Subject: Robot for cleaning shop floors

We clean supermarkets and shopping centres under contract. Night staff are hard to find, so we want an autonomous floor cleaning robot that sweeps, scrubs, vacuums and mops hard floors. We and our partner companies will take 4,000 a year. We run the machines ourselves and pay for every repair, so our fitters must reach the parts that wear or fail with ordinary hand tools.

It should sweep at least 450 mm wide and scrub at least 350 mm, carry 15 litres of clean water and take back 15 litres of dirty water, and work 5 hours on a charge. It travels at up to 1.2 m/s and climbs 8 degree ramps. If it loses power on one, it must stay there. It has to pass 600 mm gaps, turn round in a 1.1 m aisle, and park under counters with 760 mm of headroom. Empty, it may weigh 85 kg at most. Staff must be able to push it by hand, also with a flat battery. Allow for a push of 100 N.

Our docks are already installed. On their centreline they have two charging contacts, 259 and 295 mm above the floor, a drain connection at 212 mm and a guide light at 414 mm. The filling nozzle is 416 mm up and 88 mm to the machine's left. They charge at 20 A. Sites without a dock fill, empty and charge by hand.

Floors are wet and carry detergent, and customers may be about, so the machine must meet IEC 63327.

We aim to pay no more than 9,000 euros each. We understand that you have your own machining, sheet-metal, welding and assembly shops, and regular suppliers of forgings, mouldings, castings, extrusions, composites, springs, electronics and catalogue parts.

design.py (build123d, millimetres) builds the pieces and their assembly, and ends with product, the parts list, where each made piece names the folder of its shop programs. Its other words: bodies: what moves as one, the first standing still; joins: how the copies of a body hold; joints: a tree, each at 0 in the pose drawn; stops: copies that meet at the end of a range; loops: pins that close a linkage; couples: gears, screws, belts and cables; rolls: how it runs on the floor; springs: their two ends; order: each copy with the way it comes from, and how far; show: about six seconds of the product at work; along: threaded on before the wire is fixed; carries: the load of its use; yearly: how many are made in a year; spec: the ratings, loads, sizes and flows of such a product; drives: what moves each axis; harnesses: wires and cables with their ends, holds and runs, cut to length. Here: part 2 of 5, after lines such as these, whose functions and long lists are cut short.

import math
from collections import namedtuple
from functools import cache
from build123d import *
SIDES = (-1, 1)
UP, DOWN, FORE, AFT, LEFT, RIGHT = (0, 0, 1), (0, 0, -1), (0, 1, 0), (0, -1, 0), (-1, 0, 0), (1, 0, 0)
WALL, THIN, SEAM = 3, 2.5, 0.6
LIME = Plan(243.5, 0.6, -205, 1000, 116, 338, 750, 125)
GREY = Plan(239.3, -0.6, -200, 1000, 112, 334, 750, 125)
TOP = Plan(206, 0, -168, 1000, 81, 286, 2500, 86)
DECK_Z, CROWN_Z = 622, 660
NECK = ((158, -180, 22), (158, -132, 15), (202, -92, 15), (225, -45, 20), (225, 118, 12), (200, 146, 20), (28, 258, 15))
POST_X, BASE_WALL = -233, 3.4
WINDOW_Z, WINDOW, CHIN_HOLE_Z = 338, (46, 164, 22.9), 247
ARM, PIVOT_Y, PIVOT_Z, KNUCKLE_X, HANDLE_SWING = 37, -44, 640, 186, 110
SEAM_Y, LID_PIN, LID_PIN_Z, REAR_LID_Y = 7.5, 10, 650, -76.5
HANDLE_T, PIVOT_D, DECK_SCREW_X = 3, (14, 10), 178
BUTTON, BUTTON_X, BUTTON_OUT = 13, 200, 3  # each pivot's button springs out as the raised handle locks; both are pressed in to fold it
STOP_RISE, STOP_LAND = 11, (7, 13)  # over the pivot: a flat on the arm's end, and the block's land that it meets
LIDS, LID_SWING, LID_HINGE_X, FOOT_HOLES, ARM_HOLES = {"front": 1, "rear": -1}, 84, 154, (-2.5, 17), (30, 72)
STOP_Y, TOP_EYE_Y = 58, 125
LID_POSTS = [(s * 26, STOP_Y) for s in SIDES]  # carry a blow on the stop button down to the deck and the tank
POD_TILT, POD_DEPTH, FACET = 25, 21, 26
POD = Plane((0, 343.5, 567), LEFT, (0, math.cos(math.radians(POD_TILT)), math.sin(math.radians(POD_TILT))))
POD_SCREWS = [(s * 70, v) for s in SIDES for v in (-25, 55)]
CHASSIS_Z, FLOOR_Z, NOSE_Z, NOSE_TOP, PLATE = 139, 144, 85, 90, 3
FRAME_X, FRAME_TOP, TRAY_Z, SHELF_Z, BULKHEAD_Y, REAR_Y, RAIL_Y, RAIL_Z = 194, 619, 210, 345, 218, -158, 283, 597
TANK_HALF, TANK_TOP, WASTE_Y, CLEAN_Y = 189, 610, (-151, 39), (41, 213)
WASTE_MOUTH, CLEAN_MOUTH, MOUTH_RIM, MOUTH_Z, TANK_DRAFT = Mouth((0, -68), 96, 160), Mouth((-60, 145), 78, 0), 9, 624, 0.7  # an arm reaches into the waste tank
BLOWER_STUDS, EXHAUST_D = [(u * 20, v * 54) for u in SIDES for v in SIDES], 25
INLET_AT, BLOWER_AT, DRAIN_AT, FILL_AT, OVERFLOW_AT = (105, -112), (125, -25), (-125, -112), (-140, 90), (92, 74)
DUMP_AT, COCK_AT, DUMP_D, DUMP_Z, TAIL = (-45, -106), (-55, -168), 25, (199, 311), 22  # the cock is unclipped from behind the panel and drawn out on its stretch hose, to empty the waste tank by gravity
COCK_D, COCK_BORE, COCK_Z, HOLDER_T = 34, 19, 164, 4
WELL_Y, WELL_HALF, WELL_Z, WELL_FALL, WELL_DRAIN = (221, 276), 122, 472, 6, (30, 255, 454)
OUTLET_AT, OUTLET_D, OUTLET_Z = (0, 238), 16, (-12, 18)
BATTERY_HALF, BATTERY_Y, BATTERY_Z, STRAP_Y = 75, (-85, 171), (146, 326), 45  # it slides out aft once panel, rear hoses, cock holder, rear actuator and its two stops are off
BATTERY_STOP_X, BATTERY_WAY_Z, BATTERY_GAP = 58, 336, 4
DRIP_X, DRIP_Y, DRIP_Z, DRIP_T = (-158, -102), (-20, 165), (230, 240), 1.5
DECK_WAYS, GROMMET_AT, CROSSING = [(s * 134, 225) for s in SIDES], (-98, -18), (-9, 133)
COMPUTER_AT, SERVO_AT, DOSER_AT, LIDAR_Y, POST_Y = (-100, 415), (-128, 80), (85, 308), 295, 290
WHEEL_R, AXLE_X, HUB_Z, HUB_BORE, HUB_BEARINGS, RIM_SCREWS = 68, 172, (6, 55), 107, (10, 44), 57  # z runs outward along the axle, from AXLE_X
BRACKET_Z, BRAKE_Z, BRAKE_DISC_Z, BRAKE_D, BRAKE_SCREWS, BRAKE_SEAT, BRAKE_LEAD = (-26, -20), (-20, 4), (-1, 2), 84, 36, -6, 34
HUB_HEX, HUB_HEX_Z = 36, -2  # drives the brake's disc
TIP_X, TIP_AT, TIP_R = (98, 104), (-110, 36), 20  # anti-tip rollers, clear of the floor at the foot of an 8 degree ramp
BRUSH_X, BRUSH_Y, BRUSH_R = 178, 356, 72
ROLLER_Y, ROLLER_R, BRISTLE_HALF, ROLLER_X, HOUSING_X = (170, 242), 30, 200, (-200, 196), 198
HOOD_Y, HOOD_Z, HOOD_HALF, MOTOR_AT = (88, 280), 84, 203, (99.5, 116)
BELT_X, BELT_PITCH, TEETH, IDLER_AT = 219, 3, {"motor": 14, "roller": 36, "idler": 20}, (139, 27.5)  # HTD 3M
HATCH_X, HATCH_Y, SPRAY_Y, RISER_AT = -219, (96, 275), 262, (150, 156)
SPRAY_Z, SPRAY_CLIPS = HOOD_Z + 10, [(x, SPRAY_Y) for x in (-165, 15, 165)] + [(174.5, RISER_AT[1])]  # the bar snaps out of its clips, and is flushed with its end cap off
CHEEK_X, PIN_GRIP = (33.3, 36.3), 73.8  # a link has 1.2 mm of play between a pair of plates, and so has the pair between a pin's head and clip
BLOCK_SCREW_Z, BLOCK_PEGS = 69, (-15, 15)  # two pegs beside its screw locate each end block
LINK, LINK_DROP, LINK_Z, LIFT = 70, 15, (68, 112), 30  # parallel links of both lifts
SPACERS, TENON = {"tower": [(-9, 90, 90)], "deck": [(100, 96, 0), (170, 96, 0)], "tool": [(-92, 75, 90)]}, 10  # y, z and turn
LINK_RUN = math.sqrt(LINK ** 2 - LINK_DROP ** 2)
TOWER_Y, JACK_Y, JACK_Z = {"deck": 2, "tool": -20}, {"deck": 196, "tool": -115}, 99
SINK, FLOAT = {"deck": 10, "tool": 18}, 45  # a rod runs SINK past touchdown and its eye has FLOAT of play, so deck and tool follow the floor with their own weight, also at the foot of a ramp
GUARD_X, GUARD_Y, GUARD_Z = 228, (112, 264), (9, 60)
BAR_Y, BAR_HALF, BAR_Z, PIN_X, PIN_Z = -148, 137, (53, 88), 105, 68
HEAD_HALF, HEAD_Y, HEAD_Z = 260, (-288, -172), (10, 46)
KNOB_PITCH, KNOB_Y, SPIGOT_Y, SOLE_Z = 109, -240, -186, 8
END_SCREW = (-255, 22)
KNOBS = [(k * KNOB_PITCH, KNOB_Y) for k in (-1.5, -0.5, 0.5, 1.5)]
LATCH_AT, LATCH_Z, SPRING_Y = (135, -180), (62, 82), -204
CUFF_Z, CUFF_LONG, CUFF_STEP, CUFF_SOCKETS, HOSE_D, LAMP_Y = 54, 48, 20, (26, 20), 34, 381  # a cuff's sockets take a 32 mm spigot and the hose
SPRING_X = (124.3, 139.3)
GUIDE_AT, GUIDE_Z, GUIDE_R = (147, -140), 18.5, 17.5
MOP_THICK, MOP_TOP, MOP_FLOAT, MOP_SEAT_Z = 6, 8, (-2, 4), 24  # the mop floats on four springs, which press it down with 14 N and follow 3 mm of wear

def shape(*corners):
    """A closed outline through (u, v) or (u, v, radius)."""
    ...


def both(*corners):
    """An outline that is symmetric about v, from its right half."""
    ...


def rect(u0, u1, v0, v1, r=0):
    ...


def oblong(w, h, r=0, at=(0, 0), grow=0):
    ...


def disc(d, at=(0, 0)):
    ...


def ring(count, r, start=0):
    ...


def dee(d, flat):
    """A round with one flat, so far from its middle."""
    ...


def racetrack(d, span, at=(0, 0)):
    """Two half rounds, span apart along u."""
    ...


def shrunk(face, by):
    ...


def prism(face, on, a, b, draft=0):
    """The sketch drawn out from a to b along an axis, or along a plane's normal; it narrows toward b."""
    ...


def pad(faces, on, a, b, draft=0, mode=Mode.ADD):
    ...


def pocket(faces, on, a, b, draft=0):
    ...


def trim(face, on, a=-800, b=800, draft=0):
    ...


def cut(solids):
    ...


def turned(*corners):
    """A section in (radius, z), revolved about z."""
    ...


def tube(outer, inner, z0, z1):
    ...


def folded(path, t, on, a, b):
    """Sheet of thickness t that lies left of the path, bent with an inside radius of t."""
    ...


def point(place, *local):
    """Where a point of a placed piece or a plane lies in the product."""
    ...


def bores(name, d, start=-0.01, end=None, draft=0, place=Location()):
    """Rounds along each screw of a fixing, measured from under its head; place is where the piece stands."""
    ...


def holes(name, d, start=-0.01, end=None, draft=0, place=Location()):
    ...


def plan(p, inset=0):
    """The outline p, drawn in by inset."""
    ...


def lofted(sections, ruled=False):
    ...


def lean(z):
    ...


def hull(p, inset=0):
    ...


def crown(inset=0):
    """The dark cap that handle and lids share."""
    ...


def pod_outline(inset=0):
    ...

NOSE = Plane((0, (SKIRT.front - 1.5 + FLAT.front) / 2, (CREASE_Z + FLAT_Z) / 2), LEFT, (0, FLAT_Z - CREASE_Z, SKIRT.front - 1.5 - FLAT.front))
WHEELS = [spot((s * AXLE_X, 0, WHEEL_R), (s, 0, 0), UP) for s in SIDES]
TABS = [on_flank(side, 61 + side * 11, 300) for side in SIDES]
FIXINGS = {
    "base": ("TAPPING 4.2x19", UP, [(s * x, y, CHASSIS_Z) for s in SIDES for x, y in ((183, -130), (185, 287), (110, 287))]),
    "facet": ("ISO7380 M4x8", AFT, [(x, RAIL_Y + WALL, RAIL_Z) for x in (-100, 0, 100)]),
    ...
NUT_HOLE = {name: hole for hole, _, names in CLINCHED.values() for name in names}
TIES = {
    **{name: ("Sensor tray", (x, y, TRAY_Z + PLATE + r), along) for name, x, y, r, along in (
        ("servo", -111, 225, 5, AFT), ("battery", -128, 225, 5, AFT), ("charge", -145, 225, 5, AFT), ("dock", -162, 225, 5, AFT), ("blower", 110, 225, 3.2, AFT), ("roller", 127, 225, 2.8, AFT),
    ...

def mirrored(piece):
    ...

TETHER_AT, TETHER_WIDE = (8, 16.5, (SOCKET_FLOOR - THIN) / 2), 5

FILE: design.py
@cache
def make_cover_tether():
    """A soft strap that lies in a U above the socket, with a pad at each end: one is bonded to the cover, one to the box."""
    r = -THIN - TETHER_AT[2]
    loop = lambda radius, start: shape((start, -radius), (radius, -radius, radius - 0.1), (radius, radius, radius - 0.1), (start, radius))
    with BuildPart() as part:
        pad([loop(r - 0.8, -11), rect(-12, -4, -r, r)], "z", 0, TETHER_WIDE, 0.5)
        pocket(loop(r - 1.8, -14), "z", TETHER_WIDE, 0, 0.5)
    return part.part


# ---------------------------------------------------------------- top

def lid_room(inset):
    """What lies inside the handle, drawn in from the cap's edge at the deck."""
    return prism(plan(TOP._replace(rear=-400), inset), "z", DECK_Z - 5, CROWN_Z + 5, 1)


def handle_body(inset=0):
    heel, flat = PIVOT_Y - 9.5 + inset, PIVOT_Z + STOP_RISE - inset
    with BuildPart() as part:
        add(crown(inset))
        trim(rect(-300, 300, heel, 400), "z", DECK_Z + HANDLE_T - inset, CROWN_Z + 5, 1)
        pocket(plan(TOP._replace(rear=-400), ARM - inset - 0.8), "z", CROWN_Z + 5, DECK_Z - 5, 1)
        pocket(rect(-KNUCKLE_X - inset - 0.5, KNUCKLE_X + inset + 0.5, -100, PIVOT_Y + 19 + inset), "z", CROWN_Z + 5, DECK_Z - 5, 0.7)
        pocket(shape((heel - 1, flat - 3), (heel + 2, flat), (PIVOT_Y + 20 + inset / 4, flat), (PIVOT_Y + 50 + inset / 4, flat + 15), (heel - 1, flat + 15)), "x", -300, 300)
    return part.solid()


def button_seats():
    """Open to the top"""
    half = BUTTON / 2 + 1.2
    return [prism(oblong(20, 2 * half, 0, (s * (BUTTON_X + 9.6), PIVOT_Y)), "z", CROWN_Z, PIVOT_Z - half + 0.3, 0.7) for s in SIDES]


@cache
def handle_moulding():
    with BuildPart() as part:
        add(handle_body())
        with BuildPart(mode=Mode.SUBTRACT):
            add(handle_body(THIN))
            lugs = ((189, 5.6, 32), (197.8, 4.4, 32), (203, 8, 19.4))  # grip the pivot and back the flat: middle, width and length
            pocket([oblong(w, long, 0, (s * x, PIVOT_Y - 9.5 + long / 2)) for s in SIDES for x, w, long in lugs], "z", CROWN_Z, PIVOT_Z - 11.5, 0.5)
            holes("handle", 7.4, 40, HANDLE_T, 0.7)
        holes("handle", 2.4, 1, 20, 0.5)
        pocket(both((9, DECK_Z - 5), (8, DECK_Z + 11, 3)), "y", 275, 310)
        cut(button_seats())
    return part.part


@cache
def make_handle_shell():
    with BuildPart() as part:
        add(handle_moulding())
        pocket(disc(PIVOT_D[0], (PIVOT_Y, PIVOT_Z)), "x", -TOP.half, TOP.half)
    return part.part


@cache
def make_handle_plate():
    """Closes the handle from below; its tongue carries the screen."""
    low = point(POD, 0, -40, -POD_DEPTH - HANDLE_T)
    knee = low[1] - (DECK_Z - low[2]) * math.tan(math.radians(POD_TILT))
    with BuildPart() as part:
        pad(plan(TOP, 0.5), "z", DECK_Z, DECK_Z + HANDLE_T)
        add(folded([(270, DECK_Z), (knee, DECK_Z), low[1:]], HANDLE_T, "x", -85, 85))
        pocket([plan(TOP, ARM), rect(-300, 300, -200, PIVOT_Y + 32)], "z", DECK_Z - 1, DECK_Z + HANDLE_T + 1)
        holes("handle", 3.2)
        for name, d in (("deck", 9), ("front hinges", 9), ("rear hinges", 9), ("well", 7)):
            holes(name, d, -HANDLE_T - 1, 1)
        holes("pod", 3)
        pocket(disc(24), POD, -FACET, 0)
    return part.part


@cache
def make_screen_pod():
    with BuildPart() as part:
        pad(pod_outline(), "z", 0, -POD_DEPTH, 2)
        chamfer(part.edges().group_by(Axis.Z)[0], 1.5)
        pocket(pod_outline(2), "z", 0, -2)
        pocket(pod_outline(4), "z", 0, THIN - POD_DEPTH, 1)
        pad([disc(8.5, at) for at in POD_SCREWS], "z", 2 - POD_DEPTH, 5 - POD_DEPTH, 2)
        holes("pod", 3.4, place=POD.location)
        pocket(oblong(18, 12, 3, (0, 78)), "z", -POD_DEPTH - 1, THIN - POD_DEPTH + 0.5)
    return part.part


@cache
def pivot_casting():
    """Stands on the steel frame: a rounded cheek for the pivot, and behind the arm the stop that it leans on."""
    past, (low, high) = math.radians(HANDLE_SWING - 90), (PIVOT_Z + z for z in STOP_LAND)
    stop = lambda z: (PIVOT_Y - STOP_RISE / math.cos(past) - (z - PIVOT_Z) * math.tan(past), z)
    with BuildPart() as part:
        pad(shape((PIVOT_Y - 16, FRAME_TOP), (PIVOT_Y + 16, FRAME_TOP), (PIVOT_Y + 15, PIVOT_Z + 15, 14), (PIVOT_Y - 15, PIVOT_Z + 15, 14)), "x", 160, 190)
        trim(rect(169.5, KNUCKLE_X - 0.25, -100, 0), "z", FRAME_TOP, CROWN_Z, 1)
        with BuildPart():
            pad(rect(169.5, 199, REAR_LID_Y + 1.5, PIVOT_Y - 10), "z", FRAME_TOP, high, 1)
            pocket(shape(stop(high + 1), stop(low), (PIVOT_Y - 13.6, FRAME_TOP - 1), (0, FRAME_TOP - 1), (0, high + 1)), "x", KNUCKLE_X - 1, 210)
            pocket(shape((193, high), (200, high - 5), (200, high + 1), (193, high + 1)), "y", -100, 0)
        pocket([rect(174, 181, -61, -37.4, 2), rect(184, 195, -71.6, -63, 2)], "z", FRAME_TOP, PIVOT_Z + 8, 1)
        holes("blocks", 3.6, 2, 21, 0.5)
        pocket(disc(7, FIXINGS["blocks"][2][2][:2]), "z", high, PIVOT_Z + 2, 2)  # keeps the wall over the rear screw thin
        pocket(rect(174.6, 180.4, -51, -38, 1.6), "z", PIVOT_Z, PIVOT_Z + 10.5, 1)
    return part.part


@cache
def make_right_pivot_block():
    with BuildPart() as part:
        add(pivot_casting())
        pocket(disc(PIVOT_D[1], (PIVOT_Y, PIVOT_Z)), "x", 160, KNUCKLE_X)
    return part.part


@cache
def make_left_pivot_block():
    return mirrored(make_right_pivot_block())


def lid_edge(way):
    """All that lies beyond a lid's edge at the seam; way is +1 for the front lid."""
    return prism(shape(*((SEAM_Y + way * y, z) for y, z in ((1.2, 665), (3.2, 648), (22, 610), (-400, 610), (-400, 665)))), "x", -300, 300)


def front_lid_body(inset=0):
    with BuildPart() as part:
        add(crown(inset) & lid_room(ARM + 1.5 + inset))
        pocket(disc(62 + 2 * inset, (0, TOP_EYE_Y)), "z", CROWN_Z + 1, CROWN_Z - 1.5 - inset, 2)
    return part.solid()


@cache
def make_front_lid():
    with BuildPart() as part:
        add(front_lid_body())
        cut([front_lid_body(THIN), lid_edge(1)])
        add(bores("top eye", 7, 14, 2, 1) + bores("front arms", 7, 15.5, 2.5, 1))
        pad([disc(9.4, at) for at in LID_POSTS], "z", CROWN_Z - 1, DECK_Z + 0.2, 0.6)
        pocket([disc(5.6, at) for at in LID_POSTS], "z", DECK_Z, CROWN_Z - THIN, 0.6)
        holes("top eye", 2.4, 1, 13.6, 0.5)
        holes("front arms", 2.4, 1, 14.5, 0.5)
        pocket([disc(16.2, (0, STOP_Y)), disc(20, (0, TOP_EYE_Y))], "z", 650, 665)
    return part.part


def rear_lid_body(inset=0):
    half = TOP.half - ARM - 1.5
    return crown(inset) & prism(shrunk(both((300, -300), (300, REAR_LID_Y), (half, REAR_LID_Y, 1), (half, 60)), inset), "z", DECK_Z - 5, CROWN_Z + 5, 1)


@cache
def make_rear_lid():
    with BuildPart() as part:
        add(rear_lid_body())
        cut([rear_lid_body(THIN), lid_edge(-1)])
        add(bores("rear arms", 7, 15.5, 2.5, 1))
        holes("rear arms", 2.4, 1, 14.5, 0.5)
    return part.part


@cache
def make_top_window():
    with BuildPart() as part:
        pad(disc(61), "z", 0, 1.5)
    return part.part


GUIDE_EDGE, GUIDE_SPRUE_Z = ((-200, 594.4), (-72, 593), (-73, DECK_Z - 0.1), (-200, DECK_Z - 1.5)), 600


@cache
def guide_moulding():
    with BuildPart() as part:
        add(hull(LIME, WALL + 0.1))
        cut(hull(LIME, 2 * WALL))
        trim(shape(*GUIDE_EDGE), "x")
    return part.part


@cache
def make_light_guide():
    with BuildPart() as part:
        add(guide_moulding())
        pocket(disc(5, (0, GUIDE_SPRUE_Z)), "y", -200, -150)  # where the sprue stood
    return part.part



def head_body(inset=0):
    """The long cover, its apron with two wheel ears, the two blocks that take the carrier's pins, and the bowed step between them."""
    (rear, front), (low, high), ear = HEAD_Y, HEAD_Z, GUIDE_AT[0]
    outline = both((HEAD_HALF, rear, 8), (HEAD_HALF, front, 20), (ear + 13, front, 6), (ear + 11, -115, 6), (ear - 11, -115, 6), (ear - 13, BAR_Y - 6, 6))
    with BuildPart() as part:
        pad(shrunk(outline, inset), "z", low - inset, high + 5, 3)
        trim(shrunk(shape((rear - 8, 0), (0, 0), (0, high), (rear + 22, high, 30), (rear - 8, high - 16)), inset), "x")
        pad([oblong(41, 54, 5, (s * PIN_X, BAR_Y - 37), -inset) for s in SIDES], "z", high - 8, 82 - inset, 1)
        pad(shrunk(both((40, -222, 300), (PIN_X, -206), (PIN_X, BAR_Y - 12)), inset), "z", high - 8, CUFF_Z - 0.2 - inset, 3)
    return part.solid()


def head_slots():
    return [prism(shape((y - 2, 0), (y + 2, 0), (y + 1.4, 38), (y - 1.4, 38)), "x", s * (HEAD_HALF - 6), s * 320) for s in SIDES for y in (-266, -244)]


def end_boss_cores(grow=0):
    """Hollow the end screws' bosses from above"""
    return [prism(oblong(8, 4.6, 1, (s * (HEAD_HALF - 8.8), END_SCREW[0]), grow), "z", HEAD_Z[1] + 1, END_SCREW[1] + 4.4 - grow, 1) for s in SIDES]


@cache
def head_moulding():
    latches = [(s * LATCH_AT[0], LATCH_AT[1]) for s in SIDES]
    with BuildPart() as part:
        add(head_body())
        pad([disc(11, at) for at in latches], "z", HEAD_Z[1] - 1, LATCH_Z[0], 1)
        pad([oblong(2.4, 26, 1, at) for at in latches], "z", HEAD_Z[1] - 1, LATCH_Z[0] - 1, 1)
        add([turned((0, LATCH_Z[0]), (4.8, LATCH_Z[0]), (4.2, LATCH_Z[0] + 0.6), (4.02, LATCH_Z[1] + 0.3), (0, LATCH_Z[1] + 0.3)).moved(Pos(*at)) for at in latches])  # its screw runs on past the post's root
        with BuildPart(mode=Mode.SUBTRACT):
            add(head_body(THIN))
            pocket([oblong(14, 9.2, 0, (s * (HEAD_HALF - 8.5), END_SCREW[0])) for s in SIDES], "z", HEAD_Z[1], END_SCREW[1] - 4.4, 0.5)
            holes("nozzle", 7, 38, 2, 0.7)
            pocket([disc(13.6, at) for at in KNOBS], "z", HEAD_Z[1], MOP_TOP + MOP_FLOAT[1], 0.5)
        holes("nozzle", 2.5, 1, 22, 0.5)
        holes("latches", 3.7, 0, 35, 0.5)
        pocket([disc(9.8, at) for at in KNOBS], "z", MOP_TOP, MOP_SEAT_Z, 0.5)
        pocket([disc(7, at) for at in KNOBS], "z", MOP_SEAT_Z, 50, 0.5)
        pocket(disc(34, (0, SPIGOT_Y)), "z", 40, CUFF_Z)
        pocket([disc(12.3, (s * PIN_X, PIN_Z)) for s in SIDES], "y", -220, -150)
        pocket([disc(5.5, at) for at in latches], "z", HEAD_Z[1] - 4, LATCH_Z[0] - 12, 1)
        cut(head_slots() + end_boss_cores())
        for side in SIDES:
            pocket(disc(6.4, (SPRING_Y, sum(LATCH_Z) / 2)), "x", side * SPRING_X[0], side * 127)
            pocket(disc(3.3, END_SCREW), "x", side * (HEAD_HALF - 14), side * HEAD_HALF)
    return part.part


@cache
def make_head_shell():
    with BuildPart() as part:
        add(head_moulding())
        for side in SIDES:
            pocket(disc(4, (GUIDE_AT[1], GUIDE_Z)), "x", side * 130, side * 165)
    return part.part


def latch_outline():
    """About its pivot: the hook, with its lead-in, lies straight ahead of it, so that a pull does not open it."""
    hook, end = BAR_Y + 0.3 - LATCH_AT[1], BAR_HALF - LATCH_AT[0]
    heel = -9.8  # rests on the pin block while the tool is off, so the spring stays pressed and the lead-in meets the crossbar
    return shape((-6, -37, 2), (7, -37, 5), (7, 4, 20), (11, 16, 10), (11, hook + 8, 4), (end + 3, hook + 8, 1), (end - 3, hook + 2, 0.6), (end - 3, hook, 0.4), (end, hook), (end, 18, 2), (heel, 18, 1.5), (heel, 14, 3), (-7, 6, 8), (-7, -4, 8), (-6, -8, 8))


@cache
def make_right_latch():
    height = LATCH_Z[1] - LATCH_Z[0]
    with BuildPart() as part:
        pad(latch_outline(), "z", 0, height, 0.5)
        pocket([rect(-3.5, 4.5, -34, -7, 2), shape((-4.8, 7.5, 1), (5.5, 7.5, 2), (8.5, 16.5, 6), (8.5, 37, 1.5), (4.6, 37, 1.5), (4.6, 15.5, 4.5), (-7.5, 15.5, 1))], "z", 0, height - THIN, 1)
        cut(turned((0, 0), (5.1, 0), (4.45, 0.7), (4.27, height), (0, height)))
        pocket([disc(1.8, (7.2, y)) for y in (-29, -25, -21)], "z", height, 0, 0.5)
        pocket(disc(6.4, (SPRING_Y - LATCH_AT[1], height / 2)), "x", -8, 0)
    return part.part


@cache
def make_left_latch():
    return mirrored(make_right_latch())


NOZZLE, LIP_TOP, LIP_WALL, LIP_FLARE, AIR_GAP = ((246, -214, 8), (246, -182, 8), (60, -180, 20), (22, -165, 12)), 14, 1.6, 7, 3.5
NOTCH_X, NOTCH_Z = range(-210, 211, 60), 7  # let grit and crumbs in


def nozzle_body(inset=0):
    with BuildPart() as part:
        pad(shrunk(both(*NOZZLE), inset), "z", SOLE_Z - inset, 44, 2)
        trim(shrunk(both((260, -5), (260, 21), (25, 42, 30)), inset), "y")
        pad(disc(32.4 - 2 * inset, (0, SPIGOT_Y)), "z", 35, 80 + inset, 0.5)
    return part.solid()


@cache
def make_nozzle():
    with BuildPart() as part:
        add(nozzle_body())
        pad([oblong(12, 14, 3, (x, y + 1)) for x, y, _ in FIXINGS["nozzle"][2]], "z", SOLE_Z, SOLE_Z + 2)
        cut(nozzle_body(THIN))
        holes("nozzle", 3.2)
    return part.part


def lip_body(inset=0):
    """A collar inside the nozzle, and below it a skirt that flares aft and to both ends."""
    (x, rear, r), (_, front, _) = NOZZLE[:2]
    root = shrunk(both(*NOZZLE), THIN + 0.13 + inset)
    edge = shrunk(both((x + LIP_FLARE, rear - LIP_FLARE, r + LIP_FLARE), (x + LIP_FLARE, front, r), *NOZZLE[2:]), THIN - 0.3 + inset)
    return prism(root, "z", SOLE_Z, LIP_TOP, 2) + lofted([(0, edge), (SOLE_Z, root)], True)


def lip_gap():
    """In work the front edge stands 2.5 mm over the floor, and its notches 6 mm."""
    notches = [prism(both((8, 0), (6, NOTCH_Z, 1.5)).moved(Pos(x, 0)), "y", -190, -100) for x in NOTCH_X]
    return prism(shape((-198, -1), (-100, -1), (-100, AIR_GAP), (-190, AIR_GAP)), "x", -300, 300).fuse(*notches)


@cache
def make_nozzle_lip():
    """Bends under the tool's weight and wipes the floor behind and at both ends, so all the air comes in fast under its front edge."""
    with BuildPart() as part:
        add(lip_body())
        cut(lip_body(LIP_WALL))
        cut(lip_gap())
    return part.part


MOP = rect(-235, 235, -284, -228, 6)


@cache
def make_mop_plate():
    with BuildPart() as part:
        pad(MOP, "z", MOP_THICK, MOP_TOP)
        pocket([disc(4, at) for at in KNOBS], "z", MOP_THICK, MOP_TOP)
    return part.part


@cache
def make_mop_strip():
    with BuildPart() as part:
        pad(shrunk(MOP, -1), "z", 0, MOP_THICK)
    return part.part


@cache
def make_mop_spring():
    with BuildPart() as part:
        add(tube(9, 7.6, 0, MOP_SEAT_Z - MOP_TOP))
    return part.part


@cache
def make_latch_spring():
    with BuildPart() as part:
        add(tube(6, 4.6, 0, SPRING_X[1] - SPRING_X[0]))
    return part.part


@cache
def make_hose_cuff():
    """Behind a loose lead-in, a 10 mm land stretches 2% over a 32 mm spigot and pulls off with about 50 N; the hose is bonded into the other end."""
    spigot, hose, r = CUFF_SOCKETS[0], CUFF_LONG - CUFF_SOCKETS[1], HOSE_D / 2
    with BuildPart() as part:
        add(turned((16.8, 0), (18.6, 0), (18.9, CUFF_STEP), (20, CUFF_STEP), (19.6, CUFF_LONG), (r + 0.22, CUFF_LONG), (r + 0.02, hose), (14.5, hose),
                   (14.55, spigot), (15.53, spigot), (15.62, spigot - 10), (16.1, spigot - 13), (16.25, 1)))
    return part.part


# ---------------------------------------------------------------- lifts

@cache
def make_lift_link():
    """A channel with its pivots at y = 0 and y = LINK."""
    with BuildPart() as part:
        add(folded([(-31, 9), (-31, -15), (31, -15), (31, 9)], 2, "y", -9, LINK + 9))
        trim(shape((-9, -9, 8), (15, -9, 1), (15, -16), (LINK - 15, -16), (LINK - 15, -9, 1), (LINK + 9, -9, 8), (LINK + 9, 9, 8), (-9, 9, 8)), "x")
        pocket([disc(10, (y, 0)) for y in (0, LINK)], "x", -40, 40)
    return part.part


LINK_PIN = ((0, -2), (6.7, -2), (7, -1.7), (7, 0), (3.97, 0), *((r, PIN_GRIP + z) for r, z in ((3.97, 0), (3.5, 0), (3.5, 0.95), (3.97, 0.95), (3.97, 2.4), (3.47, 2.9), (0, 2.9))))
TOOL_PIN = ((0, -9.5), (3.3, -9.5), (4, -8.8), (4, -1.5), (3.3, -1.5), (3.3, 0), (6, 0), (6, 50), (3.5, 58), (0, 58))


@cache
def make_link_pin():
    with BuildPart() as part:
        add(turned(*LINK_PIN))  # groove for a DIN 6799 clip
    return part.part


def link_ends(lift):
    """Where the two links of a lift meet what they carry."""
    return [(TOWER_Y[lift] + math.copysign(LINK_RUN, JACK_Y[lift]), z - LINK_DROP) for z in LINK_Z]


def mortises(plate):
    return [oblong(TENON + 0.2, PLATE + 0.2).moved(Pos(y, z) * Rot(0, 0, turn)) for y, z, turn in SPACERS[plate]]


def spacer():
    """Its shoulders set the width of a pair of plates, and its tenons line their holes up, before the pair is welded on."""
    inner, outer = CHEEK_X
    with BuildPart() as part:
        pad([oblong(2 * inner, 18), oblong(2 * outer - 1, TENON)], "z", -PLATE / 2, PLATE / 2)
    return part.part


@cache
def make_tower_spacer():
    return spacer()


@cache
def make_cheek_spacer():
    return spacer()


def cheek_holes(lift):
    """The rod's pin runs in a slot as long as the links swing fore and aft."""
    way, shortest = math.copysign(1, JACK_Y[lift]), math.sqrt(LINK ** 2 - (LINK_DROP + SINK[lift]) ** 2)
    middle = JACK_Y[lift] + way * (LINK_RUN - (LINK + shortest) / 2)
    return [disc(8.2, at) for at in link_ends(lift)] + [oblong(LINK - shortest + 10, 8.3, 4, (middle, JACK_Z))] + mortises(lift)


@cache
def make_tool_cheek():
    with BuildPart() as part:
        pad(shape((BAR_Y + 15, 66), (-98, 42, 8), (-77, 42, 8), (-77, 108, 8), (BAR_Y + 15, 108, 8)), "x", 0, 3)
        pocket(cheek_holes("tool"), "x", 0, 3)
    return part.part


@cache
def make_deck_cheek():
    with BuildPart() as part:
        pad(shape((59, 42, 8), (HOOD_Y[0], 42), (HOOD_Y[0], HOOD_Z), (223, HOOD_Z), (211, 108, 8), (59, 108, 8)), "x", 0, 3)
        pocket(cheek_holes("deck"), "x", 0, 3)
    return part.part


@cache
def make_carrier_beam():
    with BuildPart() as part:
        pad(rect(BAR_Y, BAR_Y + 15, BAR_Z[1] - 20, BAR_Z[1]), "x", -114, 114)
    return part.part


@cache
def make_crossbar():
    with BuildPart() as part:
        pad(both((32, BAR_Z[0] + 5, 6), (42, BAR_Z[0], 6), (BAR_HALF, BAR_Z[0], 3), (BAR_HALF, BAR_Z[1], 3)), "y", BAR_Y - 10, BAR_Y)
        pocket([disc(8, (s * PIN_X, PIN_Z)) for s in SIDES], "y", BAR_Y - 10, BAR_Y)
    return part.part


@cache
def make_tool_pin():
    with BuildPart() as part:
        add(turned(*TOOL_PIN))
    return part.part


# ---------------------------------------------------------------- brush deck

SPRAY_X, JET_D = range(-180, 181, 30), 0.5  # the pump doses in pulses of 400 ml/min, which leave the jets at 2.6 m/s
BOX_X, BOX_Y, BOX_Z, BOX_SILL, BOX_GRIP_Z = (-205, 198), (94.4, 132), (12, 72), 50, 34
BOX_DRAINS, STRAINER_D = [(x, sum(BOX_Y) / 2) for x in (-140, 0, 140)], 20


@cache
def make_deck_hood():
    """Its rear is folded to a channel in which the debris box slides."""
    (rear, front), floor, lip = HOOD_Y, BOX_Z[0] - 2, BOX_Y[1] + 2.5
    with BuildPart() as part:
        add(folded([(front, 28), (front, HOOD_Z), (rear, HOOD_Z), (rear, floor), (lip, floor), (lip, floor + 11)], 2, "x", -HOOD_HALF, HOOD_HALF))
        pocket([disc(7, (x, SPRAY_Y)) for x in SPRAY_X] + [oblong(18, 22, 8.5, (0, JACK_Y["deck"] + 0.5))], "z", HOOD_Z - 2, HOOD_Z)
        pocket([oblong(30, 20, 4, at) for at in BOX_DRAINS], "z", floor, floor + 2)
        holes("hatch", NUT_HOLE["hatch"])
        holes("spray clips", 3)
    return part.part


@cache
def make_drive_plate():
    y, z = MOTOR_AT
    with BuildPart() as part:
        pad(shape((HOOD_Y[0], 10, 3), (HOOD_Y[1], 10, 12), (HOOD_Y[1], HOOD_Z + 2, 3), (y + 29, HOOD_Z + 2, 8), (y + 29, z + 29, 24), (y - 29, z + 29, 24), (y - 29, z - 18, 15), (HOOD_Y[0], 72, 10)), "x", HOOD_HALF, HOOD_HALF + 3)
        pocket([disc(28.2, (y, ROLLER_R)) for y in ROLLER_Y] + [oblong(29.2, 25.2, 12.5, MOTOR_AT), disc(6.2, IDLER_AT)], "x", HOOD_HALF, HOOD_HALF + 3)
        pocket([oblong(8.4, 4.4, 2, at[1:]) for at in FIXINGS["roller motor"][2]], "x", HOOD_HALF, HOOD_HALF + 3)  # the motor slides to tension its belt
        holes("guard", 3)
    return part.part

@cache
def make_belt_guard():
    """A hat section with a floor that skids over studs and sills."""
    (rear, front), (floor, top), plate = GUARD_Y, GUARD_Z, HOOD_HALF + 3
    with BuildPart() as part:
        add(folded([(plate, front + 15), (plate, front), (GUARD_X, front), (GUARD_X, rear), (plate, rear), (plate, rear - 15)], 1, "z", floor + 3, top))
        add(folded([(plate + 0.5, floor), (GUARD_X + 1, floor), (GUARD_X + 1, floor + 5)], 1, "y", rear + 3, front - 3))
        holes("guard", 3.4)
    return part.part


@cache
def make_deck_side_plate():
    with BuildPart() as part:
        pad(shape((133, 34, 2), (HOOD_Y[1], 34, 2), (HOOD_Y[1], HOOD_Z, 3), (HOOD_Y[0], HOOD_Z, 3), (HOOD_Y[0], 72.4, 2), (133, 72.4, 1)), "x", -HOOD_HALF - 3, -HOOD_HALF)
        pocket([oblong(62, 64, 20, (y, ROLLER_R)) for y in ROLLER_Y], "x", -HOOD_HALF - 3, -HOOD_HALF)
        pocket([disc(4.1, (y + u, BLOCK_SCREW_Z)) for y in ROLLER_Y for u in BLOCK_PEGS], "x", -HOOD_HALF - 3, -HOOD_HALF)
        holes("end blocks", NUT_HOLE["end blocks"])
    return part.part


SPRAY_BEND, SPRAY_START, SPRAY_END, RISER_TOP = 15, -200, 199, 126


@cache
def make_spray_bar():
    z, (x, y) = SPRAY_Z, RISER_AT
    with BuildPart() as part:
        with BuildLine():
            FilletPolyline((SPRAY_START, SPRAY_Y, z), (SPRAY_END, SPRAY_Y, z), (SPRAY_END, y, z), (x, y, z), (x, y, RISER_TOP), radius=SPRAY_BEND)
        with BuildSketch(Plane((SPRAY_START, SPRAY_Y, z), z_dir=RIGHT)):
            Circle(3)
            Circle(2, mode=Mode.SUBTRACT)
        sweep()
        pocket([disc(JET_D, (x, SPRAY_Y)) for x in SPRAY_X], "z", z - 4, z)
    return part.part


HOUSING = ((11.3, 2.5), (13.5, 2.5), (14, 3.4), (14, 8), (16, 8), (16, 13.1), (15.6, 13.5), (11.3, 13.5), (10.995, 13.2), (10.995, 2.8))  # 22 M7, bored after welding; the flange of an F608 bearing lies on each face
DRIVE_SHAFT = ((0, -17), (2.9, -17), (3.85, -15), (3.85, -1), (5, -1), (5, 1), (3.988, 1), (3.988, 26), (3.5, 26.5), (0, 26.5))  # 8 f7, set in its bearings with retaining compound
IDLE_SEAT = 21.95  # a 608 bearing, pressed in
DOG_Z, SHAFT_FLAT = -6, (3.4, 16)


@cache
def make_bearing_housing():
    with BuildPart() as part:
        add(turned(*HOUSING))
    return part.part


@cache
def make_drive_shaft():
    with BuildPart() as part:
        add(turned(*DRIVE_SHAFT))
        pocket(rect(SHAFT_FLAT[0], 6, -5, 5), "z", SHAFT_FLAT[1], DRIVE_SHAFT[-1][1])
        pocket(disc(3, (0, DOG_Z)), "x", -5, 5)
    return part.part


@cache
def make_roller_core():
    with BuildPart() as part:
        add(tube(40, 34, ROLLER_X[0] + 2, ROLLER_X[1] - 2))
    return part.part


@cache
def make_roller_plug():
    """Takes the idle stub at one end of a roller, and the shaft's nose and cross pin at the other."""
    with BuildPart() as part:
        add(turned((3, 0), (19.5, 0), (19.5, 2), (16.95, 2), (16.78, 20), (14.4, 20), (14.2, 2.5), (7.2, 2.5), (7, 20), (3, 20)))
        pad(oblong(29, 8.4), "z", 2, 9.5, 1)
        pocket(oblong(22, 3.5), "z", 0, 7, 1)
        pocket(disc(8), "z", 0, 20)
    return part.part


def block_outline(inset=0):
    return shrunk(both((8, -22, 8), (22, -12, 10), (22, 48, 4)), inset)


@cache
def make_end_block():
    """About the roller's axis, from the side plate outward."""
    screw = (0, BLOCK_SCREW_Z - ROLLER_R)
    with BuildPart() as part:
        pad(block_outline(), "z", 0, 10, 1.5)
        pocket(block_outline(THIN), "z", 0, 10 - THIN, 1.5)
        add(turned((0, 2), (13.6, 2), (13.8, 8.5), (13.6, 15, 1.5), (0, 15)))
        pad(disc(14.5, screw), "z", 9, 0, 1)
        add([turned((0, -3), (1.5, -3), (1.96, -2.4), (2.1, 8), (0, 8)).moved(Pos(u, screw[1])) for u in BLOCK_PEGS])
        pocket(disc(IDLE_SEAT), "z", 2, 11.5)
        pocket(disc(17), "z", 11, 12.6)
        pocket(disc(9, screw), "z", 10, WALL, 1)
        pocket(disc(4.5, screw), "z", 0, WALL)
    return part.part


def box_body(inset=0):
    return prism(shrunk(rect(*BOX_X, *BOX_Y, 4), inset), "z", BOX_Z[1], BOX_Z[0] + inset, 1)


def box_mouth():
    """Opens the front wall above the sill."""
    return prism(shape((BOX_X[0] + 5, 80), (BOX_X[0] + 8, BOX_SILL, 4), (BOX_X[1] - 8, BOX_SILL, 4), (BOX_X[1] - 5, 80)), "y", BOX_Y[1] - 5, BOX_Y[1] + 60)


def box_grip(inset=0):
    return prism(oblong(18, 24, 3, (BOX_X[0] - 2, sum(BOX_Y) / 2), -inset), "z", BOX_Z[1], BOX_GRIP_Z + inset, 1)


@cache
def make_debris_box():
    """An open trough: the rollers throw litter over its sill, and water runs out through three strainers in its floor."""
    with BuildPart() as part:
        add([box_body(), box_grip()])
        cut([box_body(2), box_mouth()])
        pocket(oblong(9, 20, 1.5, (BOX_X[0] - 4.5, sum(BOX_Y) / 2)), "z", BOX_Z[1], BOX_GRIP_Z + 2, 1)
        pocket([disc(STRAINER_D, at) for at in BOX_DRAINS], "z", BOX_Z[0] + 2, BOX_Z[0])
    return part.part


@cache
def make_box_rail():
    with BuildPart() as part:
        pad(rect(HOOD_Y[0] + 2, HOOD_Y[0] + 6, 32, 52), "x", -200, 200)
    return part.part


@cache
def make_hatch():
    with BuildPart() as part:
        pad(rect(*HATCH_Y, 8, HOOD_Z - 2, 4), "x", HATCH_X, HATCH_X + 2)
        pocket([disc(29, (y, ROLLER_R)) for y in ROLLER_Y], "x", HATCH_X, HATCH_X + 2)
        holes("skirt", 3)
    return part.part


@cache
def make_hatch_skirt():
    with BuildPart() as part:
        pad(rect(*HATCH_Y, 1, 15, 2), "x", HATCH_X - 2, HATCH_X)
        holes("skirt", 3.2)
    return part.part


@cache
def make_brush_hub():
    with BuildPart() as part:
        add(turned((28, 26), (27.8, 36, 2), (7, 46, 4), (6.4, 80), (0, 80), (0, 57.5), (3.9, 57.5), (4.2, 44.4, 4), (25.3, 34.3, 1), (25.5, 26)))
        pocket(dee(6.36, 2.68), "z", 80, 61, 0.5)
        pocket(disc(3.4), "z", 62, 57, 0.5)
    return part.part


# ---------------------------------------------------------------- hub motors

AXLE_END, AXLE_TIP, AXLE_BORE, AXLE_FLAT, AXLE_RELIEF = -50, HUB_BEARINGS[1] + 9, 8, 7, (6.85, -29, -26.5)  # the M16 x 1.5 thread runs out under the washer, outside the bracket
WASHER_GAP, WASHER_T = 0.7, 0.3  # under a side load the spring washer lies flat, and so stops the wheel, before the encoder's gap closes
STATOR_END, STACK_Z, MAGNETS_Z = HUB_BEARINGS[1] - WASHER_GAP - 1, (17, 47), (16, 48)  # the stator's hub leaves room for a circlip, and for the spring washer that preloads both bearings
CLIP_GROOVE = (14.3, STATOR_END - 0.1, STATOR_END + 1)  # DIN 471, 15 x 1: keeps stator and wheel on the axle
AXLE_STUD = ((7, AXLE_END), (8, AXLE_END + 1), (8, BRACKET_Z[1]), (12.5, BRACKET_Z[1]))
AXLE_SEATS = ((12.5, -7), (9.5, -4), (9.5, HUB_BEARINGS[0]), (7.503, HUB_BEARINGS[0]), (7.503, STATOR_END), (7.494, STATOR_END + 0.5), (7.494, AXLE_TIP - 0.5), (7, AXLE_TIP))  # 15 k5, then g6, on which the outer bearing slides
CABLE_WAY, CABLE_HOLE, TERMINAL = Plane(Pos(0, 0, 16) * Rot(0, 40, 0)), 7, 28
KEY_Z, KEY_LONG, KEY_FLOOR = 33, 14, 4.5  # DIN 6885 A 5 x 5, opposite the cable's hole
SEAT_R = 15.99  # 32 N7, for a 6002 bearing
RIM = (60.8, 60.3)  # the shell's radius at its mouth and at its back


def key_outline(width=5):
    with BuildSketch() as sketch, Locations((0, KEY_Z)):
        SlotOverall(KEY_LONG, width, 90)
    return sketch.face()


def cable_hole():
    r = CABLE_HOLE / 2
    return turned((0, -0.6 * r), (r, 0), (r, TERMINAL), (0, TERMINAL)).moved(CABLE_WAY.location)


@cache
def make_axle():
    bore, floor = AXLE_BORE / 2, CABLE_WAY.origin.Z
    with BuildPart() as part:
        add(turned((bore, AXLE_END), *AXLE_STUD, *AXLE_SEATS, (0, AXLE_TIP), (0, floor + 0.6 * bore), (bore, floor)))
        cut([tube(20, 2 * AXLE_RELIEF[0], *AXLE_RELIEF[1:]), tube(20, *CLIP_GROOVE)])
        pocket([rect(-9, 9, s * AXLE_FLAT, s * 9) for s in SIDES], "z", AXLE_END, BRACKET_Z[1])
        pocket(key_outline(), "x", -KEY_FLOOR, -10)
        cut(cable_hole())
    return part.part


def hub_boss(bore):
    return prism(shape(*((*corner, 2) for corner in ring(6, HUB_HEX / math.sqrt(3)))), "z", HUB_Z[0], HUB_HEX_Z, 1) - bore


@cache
def make_hub_shell():
    (back, mouth), bore, seat = HUB_Z, HUB_BORE / 2, HUB_BEARINGS[0]
    with BuildPart() as part:
        add(turned((13, back), (RIM[1], back, 1), (RIM[0], mouth), (bore + 0.5, mouth), (bore, mouth - 0.5), (bore, MAGNETS_Z[0]), (bore - 0.8, MAGNETS_Z[0]), (bore - 1, seat, 2),
                   (21.2, seat, 2), (21, seat + 9), (16.4, seat + 9), (SEAT_R, seat + 8.6), (SEAT_R, seat), (13, seat)))
        add(hub_boss(tube(26, 0, HUB_HEX_Z, back)))
        holes("rim 2", 3, end=11, place=WHEELS[1])
    return part.part


def disc_face():
    """The wheel's domed outside, with its centre cap."""
    return (63, HUB_Z[1] + 2, 0.8), (52, HUB_Z[1] + 2, 6), (42, HUB_Z[1] + 5, 20), (15.5, HUB_Z[1] + 5.5), (15, HUB_Z[1] + 6.3), (0, HUB_Z[1] + 6.3)


@cache
def make_hub_disc():
    mouth, spigot, seat = HUB_Z[1], HUB_BORE / 2 - 0.03, HUB_BEARINGS[1]
    with BuildPart() as part:
        add(turned(*disc_face(), (0, mouth + 2), (12.9, mouth + 2), (13, seat + 9), (SEAT_R, seat + 9), (SEAT_R, seat + 0.4), (16.4, seat), (21, seat), (21.2, mouth + 1, 2),
                   (42, mouth + 0.5), (48.9, mouth - 1.5), (49, mouth - 4), (spigot - 0.5, mouth - 4), (spigot, mouth - 3.5), (spigot, mouth), (63.05, mouth)))
        holes("rim 2", 3.4, place=WHEELS[1])
    return part.part


@cache
def make_tread():
    with BuildPart() as part:
        add(turned((RIM[1] + 0.03, HUB_Z[0]), (WHEEL_R, HUB_Z[0], 3), (WHEEL_R, HUB_Z[1], 3), (RIM[0] + 0.03, HUB_Z[1])))
    return part.part


# ---------------------------------------------------------------- chassis and frame

def tie_slots(on, name):
    u, v = (k for k in range(3) if k != "xyz".index(on))
    return [oblong(4, 6, 1, (at[u] + s * 5, at[v])) if along[v] else oblong(6, 4, 1, (at[u], at[v] + s * 5)) for plate, at, along in TIES.values() if plate == name for s in SIDES]


@cache
def make_chassis_plate():
    ways = [disc(20, (0, y)) for y in JACK_Y.values()] + [disc(28, at) for at in (GROMMET_AT, RISER_AT, BLOWER_AT)] + [disc(14, OVERFLOW_AT), disc(OUTLET_D, OUTLET_AT)]
    vents = [oblong(6, 44, 2.9, at) for at in ((128, -78), (140, -78), (152, -78), (DRIP_X[0] - 26, FILL_AT[1]))]  # the last drains what runs off the drip hood
    with BuildPart() as part:
        pad(both((88, -138, 6), (88, -176, 6), (150, -176, 20), (224, -115, 40), (224, 262, 30), (206, 304, 12)), "z", CHASSIS_Z, FLOOR_Z)
        pocket(ways + vents + [rect(104, 240, 66, 138, 8)] + tie_slots("z", "Chassis plate"), "z", CHASSIS_Z, FLOOR_Z)
        for name, d in (("base", 4.5), ("frame", 5), ("rear feet", 5), ("strap", 5), ("battery stops", 5), ("jacks", 5), ("servo drive", 4), ("drain pump", 4), ("drip hood", 4), ("cock holder", 4)):
            holes(name, d)
    return part.part


@cache
def make_wheel_bracket():
    """About the axle, with x upward; the axle's two flats take the motor's torque."""
    top, r = CHASSIS_Z - WHEEL_R, BRAKE_D / 2 + 1
    with BuildPart() as part:
        pad(shape((-r, -r, r - 1), (top, -50), (top, 50), (-r, r, r - 1)), "z", *BRACKET_Z)
        pocket([(disc(16.2) & oblong(20, 2 * AXLE_FLAT + 0.15)).face(), disc(12, (BRAKE_LEAD, 0))], "z", *BRACKET_Z)
        holes("brake 2", 4, place=WHEELS[1])
    return part.part


@cache
def make_anti_tip_leg():
    y, z = TIP_AT
    with BuildPart() as part:
        pad(shape((y - 11, z - 11, 9), (y + 10, z - 11, 9), (y + 50, CHASSIS_Z), (y - 11, CHASSIS_Z)), "x", 0, TIP_X[1] - TIP_X[0])
        pocket(disc(8, TIP_AT), "x", 0, 10)
        pocket(oblong(30, 18, 8, (JACK_Y["tool"] - 6, JACK_Z)), "x", 0, 10)  # the way in for the actuator's pin
    return part.part


@cache
def make_link_tower():
    with BuildPart() as part:
        pad(shape((-33, 55, 10), (15, 55, 10), (30, CHASSIS_Z), (-48, CHASSIS_Z)), "x", 0, 3)
        pocket([disc(8.2, (y, z)) for y in TOWER_Y.values() for z in LINK_Z] + mortises("tower"), "x", 0, 3)
        pocket(oblong(18, 26, 6, (CROSSING[0], CHASSIS_Z)), "x", 0, 3)  # passes the right wheel's cables
    return part.part


@cache
def make_nose_bracket():
    with BuildPart() as part:
        add(folded([(294, CHASSIS_Z), (294, NOSE_Z), (388, NOSE_Z)], NOSE_TOP - NOSE_Z, "x", -196, 196))
        trim(both((200, 280), (200, 362), (168, 392)), "z")
        pocket([disc(10, (s * BRUSH_X, BRUSH_Y)) for s in SIDES] + tie_slots("z", "Nose bracket"), "z", NOSE_Z, NOSE_TOP)
        holes("casters", 5)
        holes("brush motors", 3.6)
    return part.part


@cache
def make_camera_bracket():
    top, knee = (point(NOSE, 0, v, -34)[1:] for v in (12, -14))
    with BuildPart() as part:
        add(folded([top, knee, (knee[0], NOSE_TOP)], PLATE, "x", -48, 48))
        holes("nose camera", 3)
    return part.part


@cache
def make_door_post():
    """The side cover's magnets hold on it."""
    with BuildPart() as part:
        add(folded([(-196, CHASSIS_Z), (-218, CHASSIS_Z), (POST_X, 120), (POST_X, 42)], 4, "y", -6, 6))
    return part.part


@cache
def make_drip_hood():
    """Roofs the servo drive and its plugs under the fill valve, and sheds to the left."""
    (wall, edge), (low, high) = DRIP_X, DRIP_Z
    with BuildPart() as part:
        add(folded([(wall - 20, FLOOR_Z), (wall, FLOOR_Z), (wall, low), (edge, high)], DRIP_T, "y", *DRIP_Y))
        pocket(rect(DRIP_Y[0] - 9, 60, FLOOR_Z - 9, FLOOR_Z + 14, 3), "x", -200, 0)  # clears the frame's foot
        holes("drip hood", 4.5)
    return part.part


@cache
def make_cock_holder():
    """Two jaws, open aft, snap round the dump cock between its collars."""
    r = COCK_D / 2
    with BuildPart() as part:
        pad([disc(COCK_D + 8), both((8, r), (8, 30, 3), (20, 30, 3), (20, 47, 3))], "z", FLOOR_Z, FLOOR_Z + HOLDER_T)
        pocket([disc(COCK_D), both((r - 0.8, 0), (r - 0.8, -6), (r + 1, -9), (r + 9, -9), (r + 9, -30))], "z", FLOOR_Z, FLOOR_Z + HOLDER_T)
        holes("cock holder", 4.5, place=Pos(*COCK_AT))
    return part.part


@cache
def make_battery_pad():
    """Self-adhesive foam, squeezed by a third; it takes up a millimetre either way in the pack's size."""
    with BuildPart() as part:
        pad(oblong(28, 18, 2), "z", 0, 1.5 * BATTERY_GAP)
    return part.part


@cache
def make_battery_tray():
    rear, front = BATTERY_Y[0] + 1, BATTERY_Y[1] + BATTERY_GAP + 2
    with BuildPart() as part:
        add(folded([(rear, FLOOR_Z), (front, FLOOR_Z), (front, 180)], 2, "x", 2 - BATTERY_HALF, BATTERY_HALF - 2))
    return part.part


@cache
def make_battery_stop():
    """The pads on the tray's lip press the pack against it."""
    y = BATTERY_Y[0] - 0.1
    with BuildPart() as part:
        add(folded([(y - 24, FLOOR_Z), (y, FLOOR_Z), (y, 170)], PLATE, "x", -18, 18))
        holes("battery stops", 5.5, place=Pos(BATTERY_STOP_X, 0, 0))
    return part.part


@cache
def make_battery_strap():
    x, top = BATTERY_HALF + BATTERY_GAP, BATTERY_Z[1] + BATTERY_GAP
    with BuildPart() as part:
        add(folded([(-x - 24, FLOOR_Z), (-x, FLOOR_Z), (-x, top), (x, top), (x, FLOOR_Z), (x + 24, FLOOR_Z)], 2, "y", STRAP_Y - 15, STRAP_Y + 15))
        holes("strap", 5.5)
    return part.part


def frame_side(side):
    x, name = side * FRAME_X, ("Left frame side", "Right frame side")[side > 0]
    windows = [rect(y0, y1, z0, z1, 12) for y0, y1 in ((-62, -12), (70, 160)) for z0, z1 in ((365, 445), (480, 570))] + [rect(84, 208, 224, 274, 8), rect(-50, 30, 185, 320, 12)]
    with BuildPart() as part:
        add(folded([(side * 166, FLOOR_Z), (x, FLOOR_Z), (x, FRAME_TOP), (side * 152, FRAME_TOP)][::side], PLATE, "y", -75, BULKHEAD_Y))
        pocket(shape((54, 140), (54, 186, 10), (130, TRAY_Z + PLATE), (230, TRAY_Z + PLATE), (230, 140)), "x", -200, 200)
        pocket(windows + tie_slots("x", name), "x", side * 190, side * 200)
        holes("frame", 5.5)
        for fixing in ("deck", "front hinges", "rear hinges"):
            holes(fixing, NUT_HOLE[fixing])
        holes("blocks", 4.5)
        if side > 0:
            holes("doser", 4.5)
    return part.part


@cache
def make_left_frame_side():
    return frame_side(-1)


@cache
def make_right_frame_side():
    return frame_side(1)


@cache
def make_shell_tab():
    """Reaches from a frame side to the leaning front shell."""
    foot = prism(rect(-400, 400, 100, 500), "x", FRAME_X - 30, FRAME_X).moved(TABS[1].location.inverse())
    with BuildPart() as part:
        add(folded([(8, -WALL - 0.05), (-12, -WALL - 0.05), (-12, -48)], PLATE, "y", -24, 24))
        cut(foot)
        holes("tab 2", 3, place=TABS[1].location)
    return part.part


@cache
def make_shelf():
    ways = [disc(d, at) for d, at in ((50, INLET_AT), (50, BLOWER_AT), (50, DUMP_AT), (40, DRAIN_AT), (40, FILL_AT), (40, OVERFLOW_AT))]
    with BuildPart() as part:
        add(folded([(BULKHEAD_Y - PLATE, SHELF_Z), (REAR_Y + PLATE, SHELF_Z), (REAR_Y + PLATE, SHELF_Z - 30)], PLATE, "x", PLATE - FRAME_X, FRAME_X - PLATE))
        trim(both((125, -170), (125, -146, 2), (160, -142, 20), (200, -85), (200, 300)), "z")
        pocket(rect(-90, 90, -170, -146, 2), "z", 300, SHELF_Z)  # the battery's way out
        pocket(ways + tie_slots("z", "Shelf"), "z", SHELF_Z - PLATE, SHELF_Z)
        pocket([disc(4, at).moved(Pos(*BLOWER_AT)) for at in BLOWER_STUDS], "z", SHELF_Z - PLATE, SHELF_Z)
        holes("rear frame", NUT_HOLE["rear frame"])
    return part.part


@cache
def make_bulkhead():
    ways = [oblong(72, 70, 8, (s * 136, TRAY_Z)) for s in SIDES] + [oblong(130, 60, 10, (0, TRAY_Z)), oblong(220, 80, 12, (0, 525)), rect(180, 200, 305, 335, 4)]
    standoffs = [disc(4.2, (x, z)) for x, _, z in FIXINGS["boards"][2]]
    with BuildPart() as part:
        pad(rect(PLATE - FRAME_X, FRAME_X - PLATE, TRAY_Z + PLATE, TANK_TOP), "y", BULKHEAD_Y - PLATE, BULKHEAD_Y)
        pocket(ways + standoffs + tie_slots("y", "Bulkhead"), "y", BULKHEAD_Y - PLATE, BULKHEAD_Y)
        holes("computer", 3)
    return part.part


@cache
def make_sensor_tray():
    with BuildPart() as part:
        pad(plan(GREY, lean(TRAY_Z) + WALL + 3), "z", TRAY_Z, TRAY_Z + PLATE)
        pocket([shrunk(both(*NECK), 2), rect(-300, 300, -300, 150), oblong(20, 12, 4, (0, LIDAR_Y + 12))] + tie_slots("z", "Sensor tray"), "z", TRAY_Z, TRAY_Z + PLATE)
        holes("lidar", 3)
    return part.part


@cache
def make_camera_post():
    with BuildPart() as part:
        add(folded([(18, POST_Y - 15), (18, POST_Y), (-18, POST_Y), (-18, POST_Y - 15)], PLATE, "z", TRAY_Z + PLATE, WINDOW_Z + 50))
        holes("front camera", 3)
    return part.part


@cache
def make_front_rail():
    x = WELL_HALF + 6
    with BuildPart() as part:
        add(folded([(x, BULKHEAD_Y), (x, RAIL_Y), (-x, RAIL_Y), (-x, BULKHEAD_Y)], 4, "z", RAIL_Z - 12, RAIL_Z + 10))
        holes("facet", 4)
    return part.part


@cache
def make_rear_frame():
    with BuildPart() as part:
        add(folded([(REAR_Y - 18, FLOOR_Z), (REAR_Y + PLATE, FLOOR_Z), (REAR_Y + PLATE, 474)], PLATE, "x", -152, 152))
        trim(both((138, 130), (138, 180), (153, 200), (153, 480)), "y")
        pocket([rect(-98, 98, 100, BATTERY_WAY_Z, 15), rect(-122, 122, 382, 450, 12)] + tie_slots("y", "Rear frame"), "y", -200, -150)
        for name, d in (("rear feet", 5.5), ("rear frame", 4.5), ("wrap", NUT_HOLE["wrap"]), ("panel", NUT_HOLE["panel"])):
            holes(name, d)
    return part.part


# ---------------------------------------------------------------- top deck and tanks

NECK_GAP, KERB, KERB_Y, WELL_SKIRT = 5, 5, (76, 240), 8


def well_outline(inset=0):
    return shrunk(rect(-WELL_HALF, WELL_HALF, *WELL_Y, 8), inset)


def mouth_outline(mouth, grow=0):
    return racetrack(mouth.bore + 2 * grow, mouth.span, mouth.at)


@cache
def make_top_deck():
    """Sealed to both necks and to the well. A kerb leads spilt water into the well, and a collar keeps it out of each cable way."""
    necks = lambda grow: [mouth_outline(mouth, MOUTH_RIM + NECK_GAP + grow) for mouth in (WASTE_MOUTH, CLEAN_MOUTH)]
    well, low, x = well_outline(), TANK_TOP + 1.5, WELL_HALF - 4
    notch = ((210, REAR_LID_Y + 1), (169, REAR_LID_Y + 1), (169, SEAM_Y - 34.5), (LID_HINGE_X - 8.6, SEAM_Y - 34.5, 2), (LID_HINGE_X - 8.6, SEAM_Y + 34.5, 2), (210, SEAM_Y + 34.5))
    with BuildPart() as part:
        pad(plan(TOP._replace(front=TOP.front + 4, front_corner=97), 7), "z", FRAME_TOP, DECK_Z)
        pad([rect(-140, 140, y - 1, y + 1) for y in (-135, 2, 20, STOP_Y)] + necks(2.2), "z", FRAME_TOP, low, 1)  # ribs that keep the tanks down
        pad(shrunk(well, 4.2), "z", FRAME_TOP, FRAME_TOP - WELL_SKIRT, 1)
        pad(both((x, KERB_Y[0], 10), (x, KERB_Y[1]), (x - 2.2, KERB_Y[1]), (x - 2.2, KERB_Y[0] + 2.2, 7.8)), "z", DECK_Z, DECK_Z + KERB, 1)
        pad([disc(24, at) for at in DECK_WAYS], "z", DECK_Z, DECK_Z + KERB, 1)
        pocket(necks(0.1), "z", low, DECK_Z, 1)
        pocket(shrunk(well, 6.2), "z", FRAME_TOP - WELL_SKIRT, DECK_Z, 1)
        pocket([disc(20.5, at) for at in DECK_WAYS], "z", DECK_Z + KERB, FRAME_TOP, 1)  # a USB-A plug passes
        pocket([shape(*((s * x, *rest) for x, *rest in notch)) for s in SIDES], "z", FRAME_TOP, DECK_Z)  # pivot blocks and lid hinges stand on the steel below
        holes("deck", 4.5)
        holes("well", 3.2)
        holes("handle", 7, -4, 1)
    return part.part


def well_body(inset=0):
    """Its floor falls from both ends to the drain."""
    x, low = WELL_DRAIN[0], WELL_Z + inset
    section = shape((-WELL_HALF, low + WELL_FALL), (x - 8, low), (x + 8, low), (WELL_HALF, low + WELL_FALL), (WELL_HALF + 5, DECK_Z), (-WELL_HALF - 5, DECK_Z))
    return (prism(well_outline(inset), "z", FRAME_TOP, WELL_Z - 1, 1.2) & prism(section, "y", 200, 300)).solid()


@cache
def make_well():
    """A hose leads what is spilt into it out under the chassis."""
    *drain, tip = WELL_DRAIN
    with BuildPart() as part:
        add(well_body())
        pad([rect(-141, 141, 254, 272, 5), rect(-WELL_HALF - 1, WELL_HALF + 1, WELL_Y[0] - 4, WELL_Y[1] + 4, 5)], "z", FRAME_TOP, FRAME_TOP - 2)
        pad(disc(10.4, drain), "z", WELL_Z, tip, 0.6)
        add(bores("well", 7, 4, 14, 1))
        with BuildPart(mode=Mode.SUBTRACT):
            add(well_body(2))
            for x in range(-90, 91, 36):
                pocket(both((1.3, WELL_Y[0] - 4), (2.2, WELL_Y[0] + 7)).moved(Pos(x, 0)), "z", WELL_Z, FRAME_TOP - 15, 0.5)
        holes("well", 2.4, 2, 15, 0.5)
        pocket(disc(7.4, drain), "z", WELL_Z + 3, tip, 0.6)
    return part.part
